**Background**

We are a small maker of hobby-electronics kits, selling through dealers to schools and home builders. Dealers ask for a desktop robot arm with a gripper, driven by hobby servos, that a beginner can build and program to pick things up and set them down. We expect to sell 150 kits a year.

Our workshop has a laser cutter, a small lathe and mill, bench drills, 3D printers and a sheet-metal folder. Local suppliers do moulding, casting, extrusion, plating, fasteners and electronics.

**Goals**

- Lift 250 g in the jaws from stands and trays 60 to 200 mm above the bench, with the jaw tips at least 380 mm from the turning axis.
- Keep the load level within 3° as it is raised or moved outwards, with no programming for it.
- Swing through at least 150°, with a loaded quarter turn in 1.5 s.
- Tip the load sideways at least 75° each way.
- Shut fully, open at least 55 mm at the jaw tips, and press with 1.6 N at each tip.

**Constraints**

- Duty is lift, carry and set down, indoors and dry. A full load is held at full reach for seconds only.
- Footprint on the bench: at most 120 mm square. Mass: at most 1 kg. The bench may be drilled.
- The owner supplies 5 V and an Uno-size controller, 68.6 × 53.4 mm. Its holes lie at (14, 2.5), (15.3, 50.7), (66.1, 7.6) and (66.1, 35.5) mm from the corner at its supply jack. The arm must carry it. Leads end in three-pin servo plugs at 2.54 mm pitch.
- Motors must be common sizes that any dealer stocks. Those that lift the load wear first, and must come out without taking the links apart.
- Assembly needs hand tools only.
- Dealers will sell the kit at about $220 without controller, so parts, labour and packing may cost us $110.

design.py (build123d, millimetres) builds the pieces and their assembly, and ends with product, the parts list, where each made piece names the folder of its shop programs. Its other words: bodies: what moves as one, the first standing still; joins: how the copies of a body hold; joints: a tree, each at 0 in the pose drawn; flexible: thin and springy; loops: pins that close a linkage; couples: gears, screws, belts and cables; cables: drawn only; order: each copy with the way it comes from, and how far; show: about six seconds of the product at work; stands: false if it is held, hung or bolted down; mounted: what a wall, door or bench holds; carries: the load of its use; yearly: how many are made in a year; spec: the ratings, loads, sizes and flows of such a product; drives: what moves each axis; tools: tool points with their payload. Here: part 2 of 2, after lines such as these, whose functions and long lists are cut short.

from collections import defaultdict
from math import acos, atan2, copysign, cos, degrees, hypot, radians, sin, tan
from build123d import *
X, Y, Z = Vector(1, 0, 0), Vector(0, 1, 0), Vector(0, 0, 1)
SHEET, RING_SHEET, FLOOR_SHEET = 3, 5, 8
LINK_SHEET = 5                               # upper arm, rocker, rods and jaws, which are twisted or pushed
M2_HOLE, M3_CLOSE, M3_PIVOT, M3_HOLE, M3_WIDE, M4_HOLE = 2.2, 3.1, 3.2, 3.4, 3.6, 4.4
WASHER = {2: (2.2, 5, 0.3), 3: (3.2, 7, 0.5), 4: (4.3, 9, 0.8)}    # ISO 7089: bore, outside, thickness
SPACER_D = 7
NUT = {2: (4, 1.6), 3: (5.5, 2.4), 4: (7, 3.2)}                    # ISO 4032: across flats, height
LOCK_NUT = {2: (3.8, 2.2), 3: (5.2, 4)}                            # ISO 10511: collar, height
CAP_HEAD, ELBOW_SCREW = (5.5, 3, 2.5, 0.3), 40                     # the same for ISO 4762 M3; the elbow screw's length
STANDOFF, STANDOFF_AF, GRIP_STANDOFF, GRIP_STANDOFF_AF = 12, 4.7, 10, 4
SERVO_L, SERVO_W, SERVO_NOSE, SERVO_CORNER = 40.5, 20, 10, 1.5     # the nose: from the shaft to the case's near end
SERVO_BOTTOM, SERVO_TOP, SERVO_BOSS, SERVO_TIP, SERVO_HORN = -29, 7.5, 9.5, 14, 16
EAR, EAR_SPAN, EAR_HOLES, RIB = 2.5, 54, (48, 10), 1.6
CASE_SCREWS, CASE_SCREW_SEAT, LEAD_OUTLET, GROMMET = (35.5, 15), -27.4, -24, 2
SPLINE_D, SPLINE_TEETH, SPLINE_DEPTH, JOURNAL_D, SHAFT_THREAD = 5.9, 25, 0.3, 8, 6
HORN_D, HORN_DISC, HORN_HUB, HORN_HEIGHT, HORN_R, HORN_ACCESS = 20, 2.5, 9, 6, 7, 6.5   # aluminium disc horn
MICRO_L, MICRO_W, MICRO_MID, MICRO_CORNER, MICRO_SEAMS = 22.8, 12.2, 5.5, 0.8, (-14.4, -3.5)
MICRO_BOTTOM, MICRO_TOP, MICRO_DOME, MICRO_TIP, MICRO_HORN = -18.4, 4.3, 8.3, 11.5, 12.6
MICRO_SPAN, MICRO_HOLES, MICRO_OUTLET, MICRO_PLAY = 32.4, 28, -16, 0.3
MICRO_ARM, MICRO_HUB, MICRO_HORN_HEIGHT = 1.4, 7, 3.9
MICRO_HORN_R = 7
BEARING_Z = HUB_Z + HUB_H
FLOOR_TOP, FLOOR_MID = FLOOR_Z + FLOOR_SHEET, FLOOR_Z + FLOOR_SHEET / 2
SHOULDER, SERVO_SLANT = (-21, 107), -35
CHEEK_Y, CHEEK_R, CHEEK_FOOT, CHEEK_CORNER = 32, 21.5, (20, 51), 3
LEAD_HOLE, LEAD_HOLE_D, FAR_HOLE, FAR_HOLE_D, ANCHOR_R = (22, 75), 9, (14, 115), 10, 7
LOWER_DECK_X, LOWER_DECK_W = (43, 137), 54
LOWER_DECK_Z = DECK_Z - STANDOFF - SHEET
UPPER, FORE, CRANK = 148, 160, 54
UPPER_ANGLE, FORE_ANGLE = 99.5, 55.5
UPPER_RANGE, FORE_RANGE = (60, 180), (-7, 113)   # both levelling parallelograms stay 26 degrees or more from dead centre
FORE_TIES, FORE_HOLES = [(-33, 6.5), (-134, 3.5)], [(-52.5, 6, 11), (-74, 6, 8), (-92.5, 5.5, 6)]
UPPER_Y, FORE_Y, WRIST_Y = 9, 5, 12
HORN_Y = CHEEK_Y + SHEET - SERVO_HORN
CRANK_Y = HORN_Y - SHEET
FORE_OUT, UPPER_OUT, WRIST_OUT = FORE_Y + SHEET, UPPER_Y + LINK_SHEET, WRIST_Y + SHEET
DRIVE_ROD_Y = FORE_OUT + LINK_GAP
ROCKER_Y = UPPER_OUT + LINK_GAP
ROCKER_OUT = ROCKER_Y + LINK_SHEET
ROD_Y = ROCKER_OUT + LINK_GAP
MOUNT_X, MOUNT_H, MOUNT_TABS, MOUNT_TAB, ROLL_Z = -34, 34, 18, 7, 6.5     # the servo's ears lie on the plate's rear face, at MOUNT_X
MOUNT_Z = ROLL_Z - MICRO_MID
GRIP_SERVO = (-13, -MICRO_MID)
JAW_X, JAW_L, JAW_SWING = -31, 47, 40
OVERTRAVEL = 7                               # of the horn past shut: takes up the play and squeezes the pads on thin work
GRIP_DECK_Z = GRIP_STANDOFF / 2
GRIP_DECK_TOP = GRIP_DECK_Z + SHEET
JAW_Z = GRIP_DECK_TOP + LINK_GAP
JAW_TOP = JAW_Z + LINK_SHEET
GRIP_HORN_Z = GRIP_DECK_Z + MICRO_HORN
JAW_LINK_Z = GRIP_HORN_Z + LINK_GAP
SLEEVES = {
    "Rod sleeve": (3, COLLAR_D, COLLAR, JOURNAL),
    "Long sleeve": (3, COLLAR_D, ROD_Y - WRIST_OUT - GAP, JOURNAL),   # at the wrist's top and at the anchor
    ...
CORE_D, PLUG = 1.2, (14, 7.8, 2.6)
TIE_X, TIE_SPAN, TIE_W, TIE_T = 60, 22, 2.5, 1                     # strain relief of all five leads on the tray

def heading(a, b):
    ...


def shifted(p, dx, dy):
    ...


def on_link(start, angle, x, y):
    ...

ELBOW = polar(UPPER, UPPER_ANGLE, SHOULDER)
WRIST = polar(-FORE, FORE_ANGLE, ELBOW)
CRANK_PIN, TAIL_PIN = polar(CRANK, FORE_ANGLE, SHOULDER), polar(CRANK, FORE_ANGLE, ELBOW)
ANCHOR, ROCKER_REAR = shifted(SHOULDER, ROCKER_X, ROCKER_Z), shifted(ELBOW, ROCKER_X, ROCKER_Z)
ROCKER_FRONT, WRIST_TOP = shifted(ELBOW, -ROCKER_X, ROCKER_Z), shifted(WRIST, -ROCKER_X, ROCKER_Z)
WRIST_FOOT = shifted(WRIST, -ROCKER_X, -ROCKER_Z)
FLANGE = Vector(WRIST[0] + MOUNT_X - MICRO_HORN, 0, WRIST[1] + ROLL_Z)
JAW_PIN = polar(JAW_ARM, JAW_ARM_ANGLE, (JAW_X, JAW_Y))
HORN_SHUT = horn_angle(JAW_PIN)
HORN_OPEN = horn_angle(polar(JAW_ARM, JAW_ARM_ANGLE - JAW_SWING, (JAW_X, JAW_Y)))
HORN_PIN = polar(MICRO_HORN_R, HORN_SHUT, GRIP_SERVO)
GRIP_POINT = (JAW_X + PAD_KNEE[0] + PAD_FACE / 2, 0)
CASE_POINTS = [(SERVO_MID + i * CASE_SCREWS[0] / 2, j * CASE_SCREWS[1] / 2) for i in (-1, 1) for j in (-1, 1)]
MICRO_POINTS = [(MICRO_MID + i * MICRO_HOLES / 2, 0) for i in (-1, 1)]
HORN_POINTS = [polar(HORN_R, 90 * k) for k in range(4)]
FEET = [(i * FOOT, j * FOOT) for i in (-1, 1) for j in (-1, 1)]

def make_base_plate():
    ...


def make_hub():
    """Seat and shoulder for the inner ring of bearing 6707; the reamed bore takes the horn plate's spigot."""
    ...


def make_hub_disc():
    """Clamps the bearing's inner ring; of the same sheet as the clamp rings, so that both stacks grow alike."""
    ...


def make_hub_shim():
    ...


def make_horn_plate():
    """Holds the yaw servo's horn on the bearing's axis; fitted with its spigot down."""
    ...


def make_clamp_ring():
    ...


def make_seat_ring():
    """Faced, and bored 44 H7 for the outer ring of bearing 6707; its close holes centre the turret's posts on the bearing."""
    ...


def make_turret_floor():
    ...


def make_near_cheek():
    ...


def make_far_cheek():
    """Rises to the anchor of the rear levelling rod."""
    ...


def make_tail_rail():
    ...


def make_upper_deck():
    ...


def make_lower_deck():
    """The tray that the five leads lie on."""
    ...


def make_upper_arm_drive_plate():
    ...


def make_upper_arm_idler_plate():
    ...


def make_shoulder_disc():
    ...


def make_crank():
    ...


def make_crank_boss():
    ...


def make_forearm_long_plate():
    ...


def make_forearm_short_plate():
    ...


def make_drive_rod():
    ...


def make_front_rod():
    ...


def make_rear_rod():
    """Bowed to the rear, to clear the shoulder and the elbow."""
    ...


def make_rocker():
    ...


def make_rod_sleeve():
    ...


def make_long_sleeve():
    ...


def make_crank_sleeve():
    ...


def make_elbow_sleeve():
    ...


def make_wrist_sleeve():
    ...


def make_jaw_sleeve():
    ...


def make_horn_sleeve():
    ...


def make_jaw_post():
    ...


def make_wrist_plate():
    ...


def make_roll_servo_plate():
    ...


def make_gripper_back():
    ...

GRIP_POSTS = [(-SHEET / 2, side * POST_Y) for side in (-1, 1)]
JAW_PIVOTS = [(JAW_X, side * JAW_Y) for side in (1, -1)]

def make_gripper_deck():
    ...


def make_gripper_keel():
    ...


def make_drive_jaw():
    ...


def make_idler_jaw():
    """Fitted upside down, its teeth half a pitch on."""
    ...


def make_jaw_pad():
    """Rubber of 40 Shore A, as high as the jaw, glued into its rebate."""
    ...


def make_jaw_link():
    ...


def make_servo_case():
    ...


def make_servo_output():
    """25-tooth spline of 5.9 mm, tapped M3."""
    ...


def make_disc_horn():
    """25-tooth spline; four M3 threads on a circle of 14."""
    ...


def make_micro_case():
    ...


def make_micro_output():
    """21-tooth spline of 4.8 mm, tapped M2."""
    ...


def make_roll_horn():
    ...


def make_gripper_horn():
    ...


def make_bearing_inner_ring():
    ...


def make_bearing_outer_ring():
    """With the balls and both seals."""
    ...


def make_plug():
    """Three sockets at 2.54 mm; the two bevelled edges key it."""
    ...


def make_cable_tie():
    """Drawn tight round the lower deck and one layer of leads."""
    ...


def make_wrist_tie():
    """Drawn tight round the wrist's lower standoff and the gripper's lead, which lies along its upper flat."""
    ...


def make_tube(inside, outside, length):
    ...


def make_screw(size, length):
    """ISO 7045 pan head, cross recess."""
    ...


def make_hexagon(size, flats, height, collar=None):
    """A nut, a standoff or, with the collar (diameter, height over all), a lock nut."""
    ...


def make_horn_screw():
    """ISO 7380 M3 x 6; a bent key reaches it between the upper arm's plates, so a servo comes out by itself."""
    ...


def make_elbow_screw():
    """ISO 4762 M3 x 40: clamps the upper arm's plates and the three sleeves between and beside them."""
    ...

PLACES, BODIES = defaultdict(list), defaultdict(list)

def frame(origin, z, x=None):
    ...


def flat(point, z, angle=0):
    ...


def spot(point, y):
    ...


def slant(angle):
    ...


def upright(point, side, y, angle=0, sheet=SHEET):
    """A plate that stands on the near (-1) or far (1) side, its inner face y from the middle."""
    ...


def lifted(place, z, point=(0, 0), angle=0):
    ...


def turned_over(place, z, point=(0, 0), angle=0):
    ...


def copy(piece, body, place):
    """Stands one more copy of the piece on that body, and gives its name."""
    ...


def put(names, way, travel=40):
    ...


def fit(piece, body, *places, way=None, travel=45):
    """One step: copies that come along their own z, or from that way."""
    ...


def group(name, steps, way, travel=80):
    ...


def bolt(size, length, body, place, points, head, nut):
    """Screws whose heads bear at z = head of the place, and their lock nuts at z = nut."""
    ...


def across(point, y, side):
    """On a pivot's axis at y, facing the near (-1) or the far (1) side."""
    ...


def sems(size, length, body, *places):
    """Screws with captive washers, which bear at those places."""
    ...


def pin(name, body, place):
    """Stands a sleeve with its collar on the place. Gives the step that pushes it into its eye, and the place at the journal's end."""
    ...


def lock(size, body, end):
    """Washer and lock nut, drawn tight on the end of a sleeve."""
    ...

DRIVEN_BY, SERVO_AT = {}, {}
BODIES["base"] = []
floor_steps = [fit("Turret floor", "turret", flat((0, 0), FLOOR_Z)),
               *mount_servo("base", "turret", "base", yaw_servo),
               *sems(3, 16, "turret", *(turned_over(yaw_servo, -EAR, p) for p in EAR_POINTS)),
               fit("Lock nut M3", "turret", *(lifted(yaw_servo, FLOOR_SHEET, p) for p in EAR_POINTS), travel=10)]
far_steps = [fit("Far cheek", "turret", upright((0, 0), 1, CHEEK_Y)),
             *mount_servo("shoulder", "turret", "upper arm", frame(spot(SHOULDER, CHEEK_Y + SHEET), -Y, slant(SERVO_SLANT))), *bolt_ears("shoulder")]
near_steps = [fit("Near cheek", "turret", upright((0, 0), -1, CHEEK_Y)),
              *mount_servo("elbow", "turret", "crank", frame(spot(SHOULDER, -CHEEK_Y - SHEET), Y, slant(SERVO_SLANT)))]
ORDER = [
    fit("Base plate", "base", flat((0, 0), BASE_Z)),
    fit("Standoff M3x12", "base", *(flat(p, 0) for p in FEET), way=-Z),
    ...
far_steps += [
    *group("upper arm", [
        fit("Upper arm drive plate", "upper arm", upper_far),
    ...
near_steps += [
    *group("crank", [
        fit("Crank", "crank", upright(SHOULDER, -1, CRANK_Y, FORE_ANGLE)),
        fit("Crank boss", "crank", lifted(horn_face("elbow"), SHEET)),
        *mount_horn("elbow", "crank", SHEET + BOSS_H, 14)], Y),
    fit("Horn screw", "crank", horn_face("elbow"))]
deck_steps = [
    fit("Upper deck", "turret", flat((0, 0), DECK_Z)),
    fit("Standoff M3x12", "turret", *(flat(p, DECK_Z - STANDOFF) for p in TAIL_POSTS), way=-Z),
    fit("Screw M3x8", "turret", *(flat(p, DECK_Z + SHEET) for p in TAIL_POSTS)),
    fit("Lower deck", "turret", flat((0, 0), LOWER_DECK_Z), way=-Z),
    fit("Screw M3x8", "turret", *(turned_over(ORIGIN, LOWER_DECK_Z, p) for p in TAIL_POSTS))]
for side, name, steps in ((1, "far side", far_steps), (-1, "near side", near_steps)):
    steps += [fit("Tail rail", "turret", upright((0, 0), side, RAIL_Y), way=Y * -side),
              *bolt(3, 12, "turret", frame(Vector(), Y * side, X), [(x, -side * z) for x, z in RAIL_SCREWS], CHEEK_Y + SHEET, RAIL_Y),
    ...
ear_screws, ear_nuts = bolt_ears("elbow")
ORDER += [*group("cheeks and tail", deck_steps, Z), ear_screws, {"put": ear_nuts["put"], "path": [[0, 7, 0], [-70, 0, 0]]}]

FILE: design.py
# Forearm and rocker on the elbow screw; every link brings its sleeves along in its eyes.
# The forearm's plates float on their ties until the elbow and wrist screws have lined up their eyes.
fore_far = upright(ELBOW, 1, FORE_Y, FORE_ANGLE)
tie_screws, tie_nuts = bolt(3, 22, "forearm", fore_far, FORE_TIES, 2 * FORE_OUT, 0)
rocker_sleeve, rocker_end = pin("Rod sleeve", "upper arm", across(ELBOW, UPPER_OUT, 1))
ORDER += [
    *group("forearm", [
        fit("Forearm short plate", "forearm", fore_far),
        fit("Spacer 10", "forearm", *(lifted(fore_far, SHEET, p) for p in FORE_TIES)),
        fit("Forearm long plate", "forearm", upright(ELBOW, -1, FORE_Y, FORE_ANGLE)),
        *(pin("Elbow sleeve", "upper arm", across(ELBOW, side * UPPER_Y, -side))[0] for side in (-1, 1)),
        *(pin("Wrist sleeve", "wrist", across(WRIST, side * WRIST_Y, -side))[0] for side in (-1, 1)),
        tie_screws], slant(FORE_ANGLE + 90), 60),
    fit("Elbow screw", "upper arm", across(ELBOW, -UPPER_OUT, -1)),
    *group("rocker", [fit("Rocker", "rocker", upright(ELBOW, 1, ROCKER_Y, 0, LINK_SHEET)), rocker_sleeve], Y),
    *lock(3, "upper arm", rocker_end)]

# Rear levelling rod and drive rod
anchor_sleeve, anchor_end = pin("Long sleeve", "turret", across(ANCHOR, CHEEK_Y, -1))
rear_sleeve, rear_end = pin("Rod sleeve", "rocker", across(ROCKER_REAR, ROCKER_OUT, 1))
crank_sleeve, crank_end = pin("Crank sleeve", "crank", across(CRANK_PIN, -CRANK_Y, 1))
tail_sleeve, tail_end = pin("Rod sleeve", "forearm", across(TAIL_PIN, -FORE_OUT, -1))
ORDER += [
    *group("rear rod", [fit("Rear rod", "rear rod", upright(ANCHOR, 1, ROD_Y, UPPER_ANGLE, LINK_SHEET)), anchor_sleeve, rear_sleeve], X, 60),
    fit("Screw M3x20", "rocker", *(across(p, ROCKER_Y, -1) for p in (ROCKER_REAR, ROCKER_FRONT))),
    *lock(3, "rocker", rear_end),
    fit("Screw M3x20", "turret", across(ANCHOR, CHEEK_Y + SHEET, 1)),
    *lock(3, "turret", anchor_end),
    *group("drive rod", [fit("Drive rod", "drive rod", upright(CRANK_PIN, -1, DRIVE_ROD_Y, UPPER_ANGLE)), crank_sleeve, tail_sleeve], X, 60),
    fit("Screw M3x16", "crank", across(CRANK_PIN, -HORN_Y, -1)),
    *lock(3, "crank", crank_end),
    *sems(3, 16, "forearm", tail_end),
    fit("Lock nut M3", "forearm", across(TAIL_PIN, -FORE_Y, 1), travel=10)]

# Wrist; the roll servo goes in from behind, so its lead needn't pass the window. The front rod's screw draws sleeve and plate tight on the upper standoff.
roll_servo = frame(FLANGE + X * MICRO_HORN, -X, -Z)
roll_face = lifted(roll_servo, MICRO_HORN, angle=90)
DRIVEN_BY["roll"] = [copy("Micro servo case", "wrist", roll_servo), copy("Micro servo output", "gripper", lifted(roll_face, -MICRO_HORN))]
front_sleeve, front_end = pin("Rod sleeve", "rocker", across(ROCKER_FRONT, ROCKER_OUT, 1))
top_sleeve, top_end = pin("Long sleeve", "wrist", across(WRIST_TOP, WRIST_OUT, 1))
ORDER += [
    *group("wrist", [
        fit("Roll servo plate", "wrist", frame(spot(shifted(WRIST, MOUNT_X, MOUNT_Z), 0), -X, -Z)),
        put(DRIVEN_BY["roll"], X),
        *bolt(2, 10, "wrist", roll_servo, MICRO_POINTS, -EAR, SHEET),
        fit("Wrist plate", "wrist", upright(WRIST, -1, WRIST_Y)),
        fit("Standoff M3x24", "wrist", *(across(p, -WRIST_Y, 1) for p in (WRIST_TOP, WRIST_FOOT))),
        fit("Screw M3x8", "wrist", *(across(p, -WRIST_OUT, -1) for p in (WRIST_TOP, WRIST_FOOT))),
        fit("Wrist plate", "wrist", upright(WRIST, 1, WRIST_Y), way=Y),
        fit("Screw M3x8", "wrist", across(WRIST_FOOT, WRIST_OUT, 1))], -X, 60),
    fit("Screw M3x35", "wrist", across(WRIST, -WRIST_OUT, -1)),
    fit("Lock nut M3", "wrist", across(WRIST, WRIST_OUT, 1)),
    tie_nuts,
    *group("front rod", [fit("Front rod", "front rod", upright(WRIST_TOP, 1, ROD_Y, FORE_ANGLE, LINK_SHEET)), front_sleeve, top_sleeve], Y),
    *sems(3, 22, "wrist", top_end),
    *lock(3, "rocker", front_end)]

# Gripper; the roll horn's centre screw clamps the back plate too
hand = Location(FLANGE)
grip_servo = lifted(hand, GRIP_DECK_Z, GRIP_SERVO, 90)
grip_face = lifted(hand, GRIP_HORN_Z, GRIP_SERVO, HORN_SHUT)
DRIVEN_BY["grip"] = [copy("Gripper servo case", "gripper", grip_servo), copy("Gripper servo output", "gripper horn", lifted(grip_face, -MICRO_HORN))]
ORDER += [
    *group("gripper back", [
        fit("Gripper back", "gripper", roll_face),
        fit("Roll horn", "gripper", roll_face, way=X),
        *bolt(2, 8, "gripper", roll_face, [(-MICRO_HORN_R, 0), (MICRO_HORN_R, 0)], -MICRO_ARM, SHEET)], -X),
    fit("Screw M2x8", "gripper", lifted(roll_face, SHEET)),
    *group("gripper deck", [
        fit("Gripper deck", "gripper", lifted(hand, GRIP_DECK_Z)),
        put(DRIVEN_BY["grip"], -Z),
        *bolt(2, 10, "gripper", grip_servo, MICRO_POINTS, SHEET, -EAR),
        fit("Standoff M2x10", "gripper", *(lifted(hand, -GRIP_DECK_Z, p) for p in GRIP_POSTS), way=-Z),
        fit("Screw M2x6", "gripper", *(lifted(hand, GRIP_DECK_TOP, p) for p in GRIP_POSTS))], Z),
    fit("Gripper keel", "gripper", lifted(hand, -GRIP_DECK_TOP), way=-Z),
    fit("Screw M2x6", "gripper", *(turned_over(hand, -GRIP_DECK_TOP, p) for p in GRIP_POSTS))]
for piece, pivot, place in (("Drive jaw", JAW_PIVOTS[0], lifted(hand, JAW_Z, JAW_PIVOTS[0])), ("Idler jaw", JAW_PIVOTS[1], turned_over(hand, JAW_TOP, JAW_PIVOTS[1]))):
    jaw_sleeve, jaw_end = pin("Jaw sleeve", "gripper", lifted(hand, GRIP_DECK_TOP, pivot))
    ORDER += [
        *group(piece.lower(), [fit(piece, piece.lower(), place), fit("Jaw pad", piece.lower(), place), jaw_sleeve], Z),
        *sems(2, 14, "gripper", jaw_end),
        fit("Lock nut M2", "gripper", turned_over(hand, GRIP_DECK_Z, pivot), travel=10)]

# The link is bolted to the horn first, since the servo then covers that screw's head
horn_sleeve, horn_end = pin("Horn sleeve", "gripper horn", lifted(hand, GRIP_HORN_Z, HORN_PIN))
jaw_post, post_end = pin("Jaw post", "drive jaw", lifted(hand, JAW_TOP, JAW_PIN))
ORDER += [
    *group("gripper horn", [
        fit("Gripper horn", "gripper horn", grip_face),
        fit("Screw M2x10", "gripper horn", turned_over(hand, GRIP_HORN_Z - MICRO_ARM, HORN_PIN)),
        *group("jaw link", [fit("Jaw link", "jaw link", lifted(hand, JAW_LINK_Z, HORN_PIN, heading(HORN_PIN, JAW_PIN))), horn_sleeve, jaw_post], Z),
        *lock(2, "gripper horn", horn_end)], Z),
    fit("Screw M2x6", "gripper horn", grip_face),
    *sems(2, 20, "drive jaw", post_end),
    fit("Lock nut M2", "drive jaw", turned_over(hand, JAW_Z, JAW_PIN), travel=10)]

# Leads: three cores side by side. A way is rows of (body, point, the direction across the ribbon).
CORES = {-1: "#5a2d14 plastic", 0: "#d8281e plastic", 1: "#f08a1e plastic"}
TRAY_Z, TRAY_END, LANE = LOWER_DECK_Z + SHEET, LOWER_DECK_X[1], 2.2
STOWED = [(80, 4.4, 72), (98, 4.4, 64.5), (114, 4.4, 63.5), (125, 5, 63.5), (128.7, 6, 64.8), (130, 8, 68), (128.7, 10, 71.2), (125, 11.5, 72.5),
          (112, 15.5, 72), (94, 15.5, 65)]
ON_TRAY = TRAY_Z + CORE_D / 2
CABLES = []


def way(body, across_ribbon, *points):
    return [(body, Vector(p), Vector(across_ribbon).normalized()) for p in points]


def along_link(body, start, angle, y, *points):
    return way(body, Y, *(spot(on_link(start, angle, *p), y) for p in points))


def lead(outlet, rows, plug_way):
    """From a servo's outlet along the rows into a plug that points that way."""
    points, plug_way = [row[1] for row in rows], Vector(plug_way).normalized()
    ways = [outlet, *(((b - a).normalized() + (c - b).normalized()).normalized() for a, b, c in zip(points, points[1:], points[2:])), plug_way]
    ways = [Vector(to.X, to.Y).normalized() if point.Z == ON_TRAY else to for point, to in zip(points, ways)]
    for core, finish in CORES.items():
        through = [[body, [round(v, 2) for v in point + side * core * CORE_D], [round(v, 3) for v in to]] for (body, point, side), to in zip(rows, ways)]
        CABLES.append({"d": CORE_D, "finish": finish, "through": through})
    return fit("Plug", "turret", frame(points[-1], plug_way, rows[-1][2]), way=X, travel=90)   # it comes crimped on and is threaded through


def on_tray(across_ribbon, y, *beyond):
    """Under the tie in the lane at y, and on through those (x, y)."""
    return way("turret", across_ribbon, *((*p, ON_TRAY) for p in ((TIE_X - 4, y), (TIE_X + 4, y), *beyond)))


def cheek_lead(side):
    """Back over the servo's own case, in through the cheek and along the tray."""
    up, face, outlet = slant(SERVO_SLANT + 90), CHEEK_Y + SHEET - SERVO_BOTTOM, CHEEK_Y + SHEET - LEAD_OUTLET
    start = -SERVO_NOSE - GROMMET
    over_case = [(start, 0, outlet), (start - 5.5, -1, outlet + 5.5), (start, -2.5, face + 6), (10, -3.5, face + 1.5), (34, -3.5, face + 1), (50, -2, face - 14)]
    return [*way("turret", up, *(spot(on_link(SHOULDER, SERVO_SLANT, x, y), side * out) for x, y, out in over_case), spot(LEAD_HOLE, side * (CHEEK_Y + 1))),
            *way("turret", (0.6, side * 0.5, 0.6), (28, side * 19, 72)),
            *way("turret", Y * side, (42, side * 12, 67)),
            *on_tray(Y * side, side * 4 * LANE, (TRAY_END - 30, side * 4 * LANE), (TRAY_END, side * 13))]


def arm_lead(side):
    """Down between the upper arm's plates, through the shoulder's axis and a bight to the tie. The 140 mm beyond it reach through
    the upper deck's slot to any header of the controller, and lie folded on the tray until then."""
    y = side * LANE
    return [*along_link("upper arm", SHOULDER, UPPER_ANGLE, y, (116, -6), (94, -8), (78, -13), (58, -9), (40, -7.5), (10, -4)),
            *way("turret", Y, (-27, y, 104), (-22, y, 92), (-6, y, 90), (13, 2 * y, 89), (21, 3 * y, 77), (24, 3 * y, 66), (32, 3 * y, 60), (43, 2.5 * y, 64)),
            *on_tray(Y, 2 * y),
            *way("turret", Y, *((x, side * out, z) for x, out, z in STOWED), (TIE_X + 22, side * STOWED[-1][1], TRAY_Z + PLUG[2] / 2))]


servo_way = slant(SERVO_SLANT + 180)
yaw_outlet = Vector(SERVO_NOSE + GROMMET, 0, FLOOR_TOP - LEAD_OUTLET)
grip_outlet = FLANGE + Vector(GRIP_SERVO[0], -MICRO_L / 2, GRIP_DECK_Z + MICRO_OUTLET)
roll_outlet = FLANGE + Vector(MICRO_HORN - MICRO_OUTLET, 0, MICRO_L / 2 - MICRO_MID)

# Slack, the roll's and the wrist's loops lying edge on to the side of the arm
#   roll    85 mm from the gripper servo to the tie on the wrist's lower standoff; the roll takes 65 at most
#   wrist   a flat turn over the roll servo holds 30 mm to spare; the raised forearm takes 12
#   elbow   one turn round the pivot holds 35 mm to spare, the stretched arm takes 15; the roll servo's lead passes over the pivot
on_standoff = shifted(WRIST_FOOT, 0, (NUT[3][0] + CORE_D) / 2)
roll_loop = [*way("gripper", -X, grip_outlet), *way("gripper", (-0.8, -0.5, 0.3), FLANGE + Vector(-7, -23, -13)),
             *way("wrist", Z, *(FLANGE + Vector(p) for p in ((2, -35, -14), (11, -39, -16), (12, -30, -19), (4, -20, -22)))),
             *way("wrist", (-0.6, 0.5, 0.6), FLANGE + Vector(4, -10, -24.5)), *way("wrist", -X, spot(on_standoff, -3), spot(on_standoff, 3))]
wrist_loop = [*way("wrist", Y, roll_outlet, roll_outlet + Vector(-1, 3.5, 5)), *way("wrist", (0, 0.7, 0.5), roll_outlet + Vector(-8.5, 6, 7)),
              *way("wrist", Z, roll_outlet + Vector(-12, 0, 7), roll_outlet + Vector(-6, -7, 5.5)),
              *way("wrist", (0.3, 0.7, 0.6), roll_outlet + Vector(2, -4.5, 2.5)), *way("wrist", Y, roll_outlet + Vector(10, -LANE, -2.5))]
elbow_loop = [*along_link("forearm", ELBOW, FORE_ANGLE, LANE, (-23, 3), (-15, -6), (-5, -8), (4, -4)),
              *along_link("upper arm", SHOULDER, UPPER_ANGLE, 0, (UPPER + 4, 3.5)),
              *along_link("upper arm", SHOULDER, UPPER_ANGLE, -LANE, (UPPER - 5, 8), (UPPER - 18, 4))]
ORDER += [
    lead(servo_way, [*cheek_lead(-1), *way("turret", -Y, (150, -16, 54), (174, -28, 35), (179, -32, 23), (192, -38, 14), (203, -45, 10), (213, -45, 17), (221, -45, 13))], (1, 0, -1.1)),
    lead(X, [*way("turret", Y, yaw_outlet, (24, 0, 77), (42, 0, 67)), *on_tray(Y, 0, (TRAY_END, 0)), *way("turret", Y, (150, 0, 52), (155, 0, 38), (154, 0, 26)),
             *way("turret", (0.5, 0.8, 0.25), (157, 0, 15))], (0.5, 0, -1)),
    lead(servo_way, [*cheek_lead(1), *way("turret", Y, (150, 11, 56)), *way("turret", (0.2, 0.7, 0.7), (163, 7, 48)), *way("turret", (0.3, 0, 1), (178, 4, 45)),
                     *way("turret", (0.7, 0, 1), (189, 4, 40))], (1, 0, -0.7)),
    lead(-Y, [*roll_loop,
              *way("wrist", (-0.7, 0.7, 0), spot(shifted(WRIST_FOOT, 3, 3.5), 8)),
              *way("wrist", Y, spot(shifted(WRIST_FOOT, 11, 4.5), 8), spot(shifted(WRIST, -14, -14), LANE)),
              *along_link("forearm", ELBOW, FORE_ANGLE, LANE, (-FORE, -6.5), (-146, 3), (-134, 9), (-100, 8), (-78, 1), (-55, 9), (-33, 11)),
              *elbow_loop, *arm_lead(-1)], -X),
    lead(Z, [*wrist_loop,
             *along_link("forearm", ELBOW, FORE_ANGLE, -LANE, (-149, 6), (-135, 9), (-124, 9), (-100, 7), (-78, 2), (-55, 11), (-33, 12), (-12, 9), (0, 9)),
             *along_link("upper arm", SHOULDER, UPPER_ANGLE, LANE, (UPPER + 3, -8), (UPPER - 12, -9)), *arm_lead(1)], -X),
    {"put": [copy("Cable tie", "turret", flat((TIE_X, 0), LOWER_DECK_Z)), copy("Wrist tie", "wrist", upright(WRIST_FOOT, -1, 0))], "in_place": "tied"}]


def copies(name, piece):
    return [place * piece for place in PLACES[name]]


if __name__ == "__main__":
    assembly = Compound(children=[
        *copies("Base plate", make_base_plate()),  # Base plate
        *copies("Near cheek", make_near_cheek()),  # Near cheek
        *copies("Far cheek", make_far_cheek()),  # Far cheek
        *copies("Tail rail", make_tail_rail()),  # Tail rail
        *copies("Upper deck", make_upper_deck()),  # Upper deck
        *copies("Lower deck", make_lower_deck()),  # Lower deck
        *copies("Upper arm drive plate", make_upper_arm_drive_plate()),  # Upper arm drive plate
        *copies("Upper arm idler plate", make_upper_arm_idler_plate()),  # Upper arm idler plate
        *copies("Shoulder disc", make_shoulder_disc()),  # Shoulder disc
        *copies("Crank", make_crank()),  # Crank
        *copies("Drive rod", make_drive_rod()),  # Drive rod
        *copies("Forearm long plate", make_forearm_long_plate()),  # Forearm long plate
        *copies("Forearm short plate", make_forearm_short_plate()),  # Forearm short plate
        *copies("Rocker", make_rocker()),  # Rocker
        *copies("Rear rod", make_rear_rod()),  # Rear rod
        *copies("Front rod", make_front_rod()),  # Front rod
        *copies("Wrist plate", make_wrist_plate()),  # Wrist plate
        *copies("Roll servo plate", make_roll_servo_plate()),  # Roll servo plate
        *copies("Gripper back", make_gripper_back()),  # Gripper back
        *copies("Gripper deck", make_gripper_deck()),  # Gripper deck
        *copies("Gripper keel", make_gripper_keel()),  # Gripper keel
        *copies("Drive jaw", make_drive_jaw()),  # Drive jaw
        *copies("Idler jaw", make_idler_jaw()),  # Idler jaw
        *copies("Jaw link", make_jaw_link()),  # Jaw link
        *copies("Jaw pad", make_jaw_pad()),  # Jaw pad
        *copies("Hub disc", make_hub_disc()),  # Hub disc
        *copies("Hub shim", make_hub_shim()),  # Hub shim
        *copies("Horn plate", make_horn_plate()),  # Horn plate
        *copies("Clamp ring", make_clamp_ring()),  # Clamp ring
        *copies("Seat ring", make_seat_ring()),  # Seat ring
        *copies("Turret floor", make_turret_floor()),  # Turret floor
        *copies("Hub", make_hub()),  # Hub
        *copies("Crank boss", make_crank_boss()),  # Crank boss
        *copies("Rod sleeve", make_rod_sleeve()),  # Rod sleeve
        *copies("Long sleeve", make_long_sleeve()),  # Long sleeve
        *copies("Crank sleeve", make_crank_sleeve()),  # Crank sleeve
        *copies("Elbow sleeve", make_elbow_sleeve()),  # Elbow sleeve
        *copies("Wrist sleeve", make_wrist_sleeve()),  # Wrist sleeve
        *copies("Jaw sleeve", make_jaw_sleeve()),  # Jaw sleeve
        *copies("Horn sleeve", make_horn_sleeve()),  # Horn sleeve
        *copies("Jaw post", make_jaw_post()),  # Jaw post
        *copies("Bearing inner ring", make_bearing_inner_ring()),  # Bearing inner ring
        *copies("Bearing outer ring", make_bearing_outer_ring()),  # Bearing outer ring
        *copies("Servo case", make_servo_case()),  # Servo case
        *copies("Servo output", make_servo_output()),  # Servo output
        *copies("Disc horn", make_disc_horn()),  # Disc horn
        *copies("Roll horn", make_roll_horn()),  # Roll horn
        *copies("Gripper horn", make_gripper_horn()),  # Gripper horn
        *copies("Micro servo case", make_micro_case()),  # Micro servo case
        *copies("Micro servo output", make_micro_output()),  # Micro servo output
        *copies("Gripper servo case", make_micro_case()),  # Gripper servo case
        *copies("Gripper servo output", make_micro_output()),  # Gripper servo output
        *copies("Screw M2x6", make_screw(2, 6)),  # Screw M2x6
        *copies("Screw M2x8", make_screw(2, 8)),  # Screw M2x8
        *copies("Screw M2x10", make_screw(2, 10)),  # Screw M2x10
        *copies("Screw M2x14", make_screw(2, 14)),  # Screw M2x14
        *copies("Screw M2x20", make_screw(2, 20)),  # Screw M2x20
        *copies("Horn screw", make_horn_screw()),  # Horn screw
        *copies("Screw M3x8", make_screw(3, 8)),  # Screw M3x8
        *copies("Screw M3x12", make_screw(3, 12)),  # Screw M3x12
        *copies("Screw M3x14", make_screw(3, 14)),  # Screw M3x14
        *copies("Screw M3x16", make_screw(3, 16)),  # Screw M3x16
        *copies("Screw M3x20", make_screw(3, 20)),  # Screw M3x20
        *copies("Screw M3x22", make_screw(3, 22)),  # Screw M3x22
        *copies("Screw M3x35", make_screw(3, 35)),  # Screw M3x35
        *copies("Elbow screw", make_elbow_screw()),  # Elbow screw
        *copies("Screw M4x12", make_screw(4, 12)),  # Screw M4x12
        *copies("Nut M3", make_hexagon(3, *NUT[3])),  # Nut M3
        *copies("Nut M4", make_hexagon(4, *NUT[4])),  # Nut M4
        *copies("Lock nut M2", make_hexagon(2, *NUT[2], LOCK_NUT[2])),  # Lock nut M2
        *copies("Lock nut M3", make_hexagon(3, *NUT[3], LOCK_NUT[3])),  # Lock nut M3
        *copies("Standoff M3x12", make_hexagon(3, STANDOFF_AF, STANDOFF)),  # Standoff M3x12
        *copies("Standoff M2x10", make_hexagon(2, GRIP_STANDOFF_AF, GRIP_STANDOFF)),  # Standoff M2x10
        *copies("Washer M2", make_tube(*WASHER[2])),  # Washer M2
        *copies("Washer M3", make_tube(*WASHER[3])),  # Washer M3
        *copies("Washer M4", make_tube(*WASHER[4])),  # Washer M4
        *copies("Spacer 10", make_tube(M3_PIVOT, SPACER_D, 2 * FORE_Y)),  # Spacer 10
        *copies("Spacer 18", make_tube(M3_PIVOT, SPACER_D, 2 * UPPER_Y)),  # Spacer 18
        *copies("Standoff M3x24", make_hexagon(3, NUT[3][0], 2 * WRIST_Y)),  # Standoff M3x24
        *copies("Plug", make_plug()),  # Plug
        *copies("Cable tie", make_cable_tie()),  # Cable tie
        *copies("Wrist tie", make_wrist_tie()),  # Wrist tie
    ])

GREEN = ["Base plate", "Near cheek", "Far cheek", "Tail rail", "Upper deck", "Lower deck", "Upper arm drive plate", "Upper arm idler plate",
         "Shoulder disc", "Crank", "Drive rod", "Forearm long plate", "Forearm short plate", "Rocker", "Rear rod", "Front rod",
         "Wrist plate", "Roll servo plate", "Gripper back", "Gripper deck", "Gripper keel", "Drive jaw", "Idler jaw", "Jaw link"]
BLACK = ["Hub disc", "Clamp ring", "Seat ring", "Turret floor"]
SERVO = "standard metal-gear servo of the FS5115M kind, 5 V 2 A, 13 kg cm"
MICRO = "micro servo of SG90 size, 5 V 0.3 A, 1.2 kg cm"
GRIP_MICRO = "metal-gear micro servo of SG90 size, of the MG92B kind, 5 V 0.8 A, 3.1 kg cm"   # holds twice the load at the jaws' tips
SERVO_RATING, MICRO_RATING, GRIP_RATING = (1.27, 330), (0.118, 500), (0.304, 460)   # N m at stall, degrees a second
PAYLOAD, GRIP_FORCE = 0.25, 1.6                                    # kg between the pads, twice which takes a friction of 0.54 at half stall; N at each jaw's tip
BEARING = "ball bearing 6707-2RS 35 x 44 x 5"


def made(names, material, finish):
    return {name: {"folder": name.lower().replace(" ", "_"), "material": material, "finish": finish} for name in names}


def tapped(size, point, start, end):
    return {"male": False, "d": size, "pitch": {2: 0.4, 3: 0.5}[size], "from": [*point, start], "to": [*point, end]}


def standoff(size, length, metal, material, finish):
    return {"bought": f"{metal} hexagon standoff M{size} x {length:.0f}, tapped through", "material": material, "finish": finish, "threads": [tapped(size, (0, 0), 0, length)]}


def hinge(name, on, moves, at, axis, limits=None, **more):
    return {"name": name, "type": "hinge", "on": on, "moves": moves, "at": list(at), "axis": list(axis), **({"range": limits} if limits else {}), **more}


def in_hand(point, z):
    return FLANGE + Vector(*point, z)


def drive(joint, stall, speed):
    return {"joint": joint, "by": DRIVEN_BY[joint], "rated": stall / 2, "peak": stall, "speed": speed, "brake": False}


def pose(seconds, *angles):
    return {"move": dict(zip(("base", "shoulder", "elbow", "roll", "grip"), angles)), "seconds": seconds}


product = {
    "name": "Acrylic parallel-link servo arm",
    "yearly": 150,
    "pieces": {
        **made(GREEN, "acrylic", "#0fb41e clear plastic"),
        **made(BLACK, "acrylic", "black plastic"),
        **made(["Hub", "Hub shim", "Horn plate", "Crank boss"], "acetal (POM)", "black plastic"),
        **made(SLEEVES, "brass C360", "brass"),
        **made(["Jaw pad"], "rubber NR", "black rubber"),
        "Bearing inner ring": {"bought": BEARING, "material": "bearing steel 100Cr6", "finish": "steel", "grams": 6},
        "Bearing outer ring": {"bought": BEARING, "material": "bearing steel 100Cr6", "finish": "steel", "grams": 9},
        "Servo case": {"bought": SERVO, "finish": "black plastic", "grams": 49, "threads": [tapped(2, p, CASE_SCREW_SEAT, 0) for p in CASE_POINTS]},
        "Servo output": {"bought": SERVO, "finish": "brass", "grams": 4, "threads": [tapped(3, (0, 0), SERVO_TIP, SERVO_TIP - SHAFT_THREAD)]},
        "Micro servo case": {"bought": MICRO, "finish": "#2a3cc8 plastic", "grams": 8.5},
        "Micro servo output": {"bought": MICRO, "finish": "white plastic", "grams": 0.5, "threads": [tapped(2, (0, 0), MICRO_TIP, MICRO_TIP - SHAFT_THREAD)]},
        "Gripper servo case": {"bought": GRIP_MICRO, "finish": "black plastic", "grams": 12.8},
        "Gripper servo output": {"bought": GRIP_MICRO, "finish": "brass", "grams": 1, "threads": [tapped(2, (0, 0), MICRO_TIP, MICRO_TIP - SHAFT_THREAD)]},
        "Disc horn": {"bought": "aluminium disc horn, 25-tooth spline, four holes M3", "material": "aluminium 6061-T6", "finish": "aluminium",
                      "threads": [tapped(3, p, 0, -HORN_DISC) for p in HORN_POINTS]},
        "Roll horn": {"bought": "nylon double-arm horn, 21-tooth spline, holes of 2.2", "material": "PA6", "finish": "white plastic"},
        "Gripper horn": {"bought": "nylon single-arm horn, 21-tooth spline, hole of 2.2", "material": "PA6", "finish": "white plastic"},
        **{name: {"bought": "ISO7045 " + name.split()[1]} for name in PLACES if name.startswith("Screw")},
        "Horn screw": {"bought": "ISO7380 M3x6"},
        "Elbow screw": {"bought": f"ISO4762 M3x{ELBOW_SCREW}"},
        **{f"Nut M{size}": {"bought": f"ISO4032 M{size}"} for size in (3, 4)},
        **{f"Lock nut M{size}": {"bought": f"ISO10511 M{size}"} for size in LOCK_NUT},
        **{f"Washer M{size}": {"bought": f"ISO7089 M{size}"} for size in WASHER},
        **{f"Standoff M{size}x{length}": standoff(size, length, "brass", "brass C360", "brass") for size, length in ((3, STANDOFF), (2, GRIP_STANDOFF))},
        "Standoff M3x24": standoff(3, 2 * WRIST_Y, "anodised aluminium", "aluminium 6061-T6", "black paint"),
        **{name: {"bought": "nylon cable tie 2.5 x 100", "material": "PA6", "finish": "black plastic", "flexible": True} for name in ("Cable tie", "Wrist tie")},
        "Plug": {"bought": "servo plug, 3 sockets at 2.54 mm, 3 A, crimped on its lead", "material": "PA6", "finish": "black plastic", "grams": 0.5},
        **{name: {"bought": "ABS round spacer 3.2 x 7 x " + name.split()[1], "material": "ABS", "finish": "black plastic"} for name in PLACES if name.startswith("Spacer")}},
    "bodies": dict(BODIES),
    "joins": [["Bearing inner ring-1", "Hub-1", "press"], ["Jaw pad-1", "Drive jaw-1", "glue"], ["Jaw pad-2", "Idler jaw-1", "glue"],
              ["Cable tie-1", "Lower deck-1", "tie"], ["Wrist tie-1", "Standoff M3x24-2", "tie"]],
    # Each arm servo has its 120 degrees once the other has moved. Their ranges aren't free of each other: the controller keeps upper arm
    # and crank 27 to 155 degrees apart, and just beyond that the drive rod meets the idler plate, short of dead centre
    "joints": [
        hinge("base", "base", "turret", Z * BEARING_Z, Z, [-90, 90]),
        hinge("shoulder", "turret", "upper arm", spot(SHOULDER, HORN_Y), -Y, [a - UPPER_ANGLE for a in UPPER_RANGE], after={"elbow": 28 - FORE_ANGLE}),
        hinge("elbow", "turret", "crank", spot(SHOULDER, -HORN_Y), -Y, [a - FORE_ANGLE for a in FORE_RANGE], after={"shoulder": 144 - UPPER_ANGLE}),
        hinge("forearm pivot", "upper arm", "forearm", spot(ELBOW, 0), -Y),
        hinge("crank pin", "crank", "drive rod", spot(CRANK_PIN, -DRIVE_ROD_Y), -Y),
        hinge("rocker pivot", "upper arm", "rocker", spot(ELBOW, ROCKER_Y), -Y),
        hinge("anchor pin", "turret", "rear rod", spot(ANCHOR, ROD_Y), -Y),
        hinge("wrist pivot", "forearm", "wrist", spot(WRIST, 0), -Y),
        hinge("front rod pin", "rocker", "front rod", spot(ROCKER_FRONT, ROD_Y), -Y),
        hinge("roll", "wrist", "gripper", FLANGE, X, [-90, 90]),
        hinge("grip", "gripper", "gripper horn", in_hand(GRIP_SERVO, GRIP_HORN_Z), -Z, [-OVERTRAVEL, round(HORN_SHUT - HORN_OPEN)]),
        hinge("link pin", "gripper horn", "jaw link", in_hand(HORN_PIN, JAW_LINK_Z), Z),
        hinge("drive jaw", "gripper", "drive jaw", in_hand(JAW_PIVOTS[0], JAW_Z), Z),
        hinge("idler jaw", "gripper", "idler jaw", in_hand(JAW_PIVOTS[1], JAW_Z), Z)],
    "loops": [
        {"between": ["drive rod", "forearm"], "at": list(spot(TAIL_PIN, -DRIVE_ROD_Y)), "axis": list(Y)},
        {"between": ["rear rod", "rocker"], "at": list(spot(ROCKER_REAR, ROD_Y)), "axis": list(Y)},
        {"between": ["front rod", "wrist"], "at": list(spot(WRIST_TOP, ROD_Y)), "axis": list(Y)},
        {"between": ["jaw link", "drive jaw"], "at": list(in_hand(JAW_PIN, JAW_LINK_Z)), "axis": list(Z)}],
    "couples": [{"follows": "idler jaw", "drive": "drive jaw", "ratio": -1, "between": ["Idler jaw-1", "Drive jaw-1"]}],
    "drives": [*(drive(joint, *SERVO_RATING) for joint in ("base", "shoulder", "elbow")), drive("roll", *MICRO_RATING), drive("grip", *GRIP_RATING)],
    "tools": [{"on": "Gripper deck-1", "at": list(in_hand(GRIP_POINT, JAW_Z + LINK_SHEET / 2)), "payload_kg": PAYLOAD}],
    # Servo rail: 5 V 8 A from a double-insulated, short-circuit-proof adapter, over 18 AWG and a 10 A stop switch, which cuts all five drives,
    # to the shield's screw terminal and its 2200 uF. All five servos starting or jammed at once ask 7.1 A; the arm draws 2.8 A under full load.
    # The shield has a keyed three-pin header for each plug and a time-lag fuse in each red core: 0.8 A for a standard servo, which carries
    # its 1 A at full load and opens at a lasting stall, 0.4 A for the gripper servo and 0.25 A for the roll servo. Its ground is the controller's.
    # Each servo has its own H-bridge board and potentiometer inside; brown is ground, red 5 V, orange the 50 Hz pulse.
    #   elbow     2 A at stall, 22 AWG, Plug-1, pin D6        base  2 A, 22 AWG, Plug-2, pin D3      shoulder  2 A, 22 AWG, Plug-3, pin D5
    #   gripper   0.8 A at stall, 26 AWG, Plug-4, pin D10     roll  0.3 A, 26 AWG, Plug-5, pin D9
    "cables": CABLES,
    "order": ORDER,
    "show": [
        pose(1.1, -50, 35, -8, 0, 120),
        pose(0.6, -50, 56, -3, 0, 120),
        pose(0.4, -50, 56, -3, 0, 55),
        pose(0.9, -50, 0, -55, 0, 55),
        pose(1.1, 55, 5, -55, 85, 55),
        pose(1, 55, 56, -3, 0, 55),
        pose(0.4, 55, 56, -3, 0, 120),
        pose(1, 0, 0, 0, 0, 0)],
    "carries": [{"on": ["Jaw pad-1", "Jaw pad-2"], "newtons": round(9.81 * PAYLOAD, 1)}],
    "stands": False,
    "mounted": [f"Standoff M3x12-{k + 1}" for k in range(len(FEET))],   # the feet, screwed to the bench from below
    "spec": {
        "grams": 740,
        "volts": 5,
        "work": [{"drive": "grip", "by": "motor", "out": "drive jaw", "travel": JAW_SWING, "newtons": round(2 * GRIP_FORCE * JAW_L), "rated": 1000 * GRIP_RATING[0] / 2}]}}
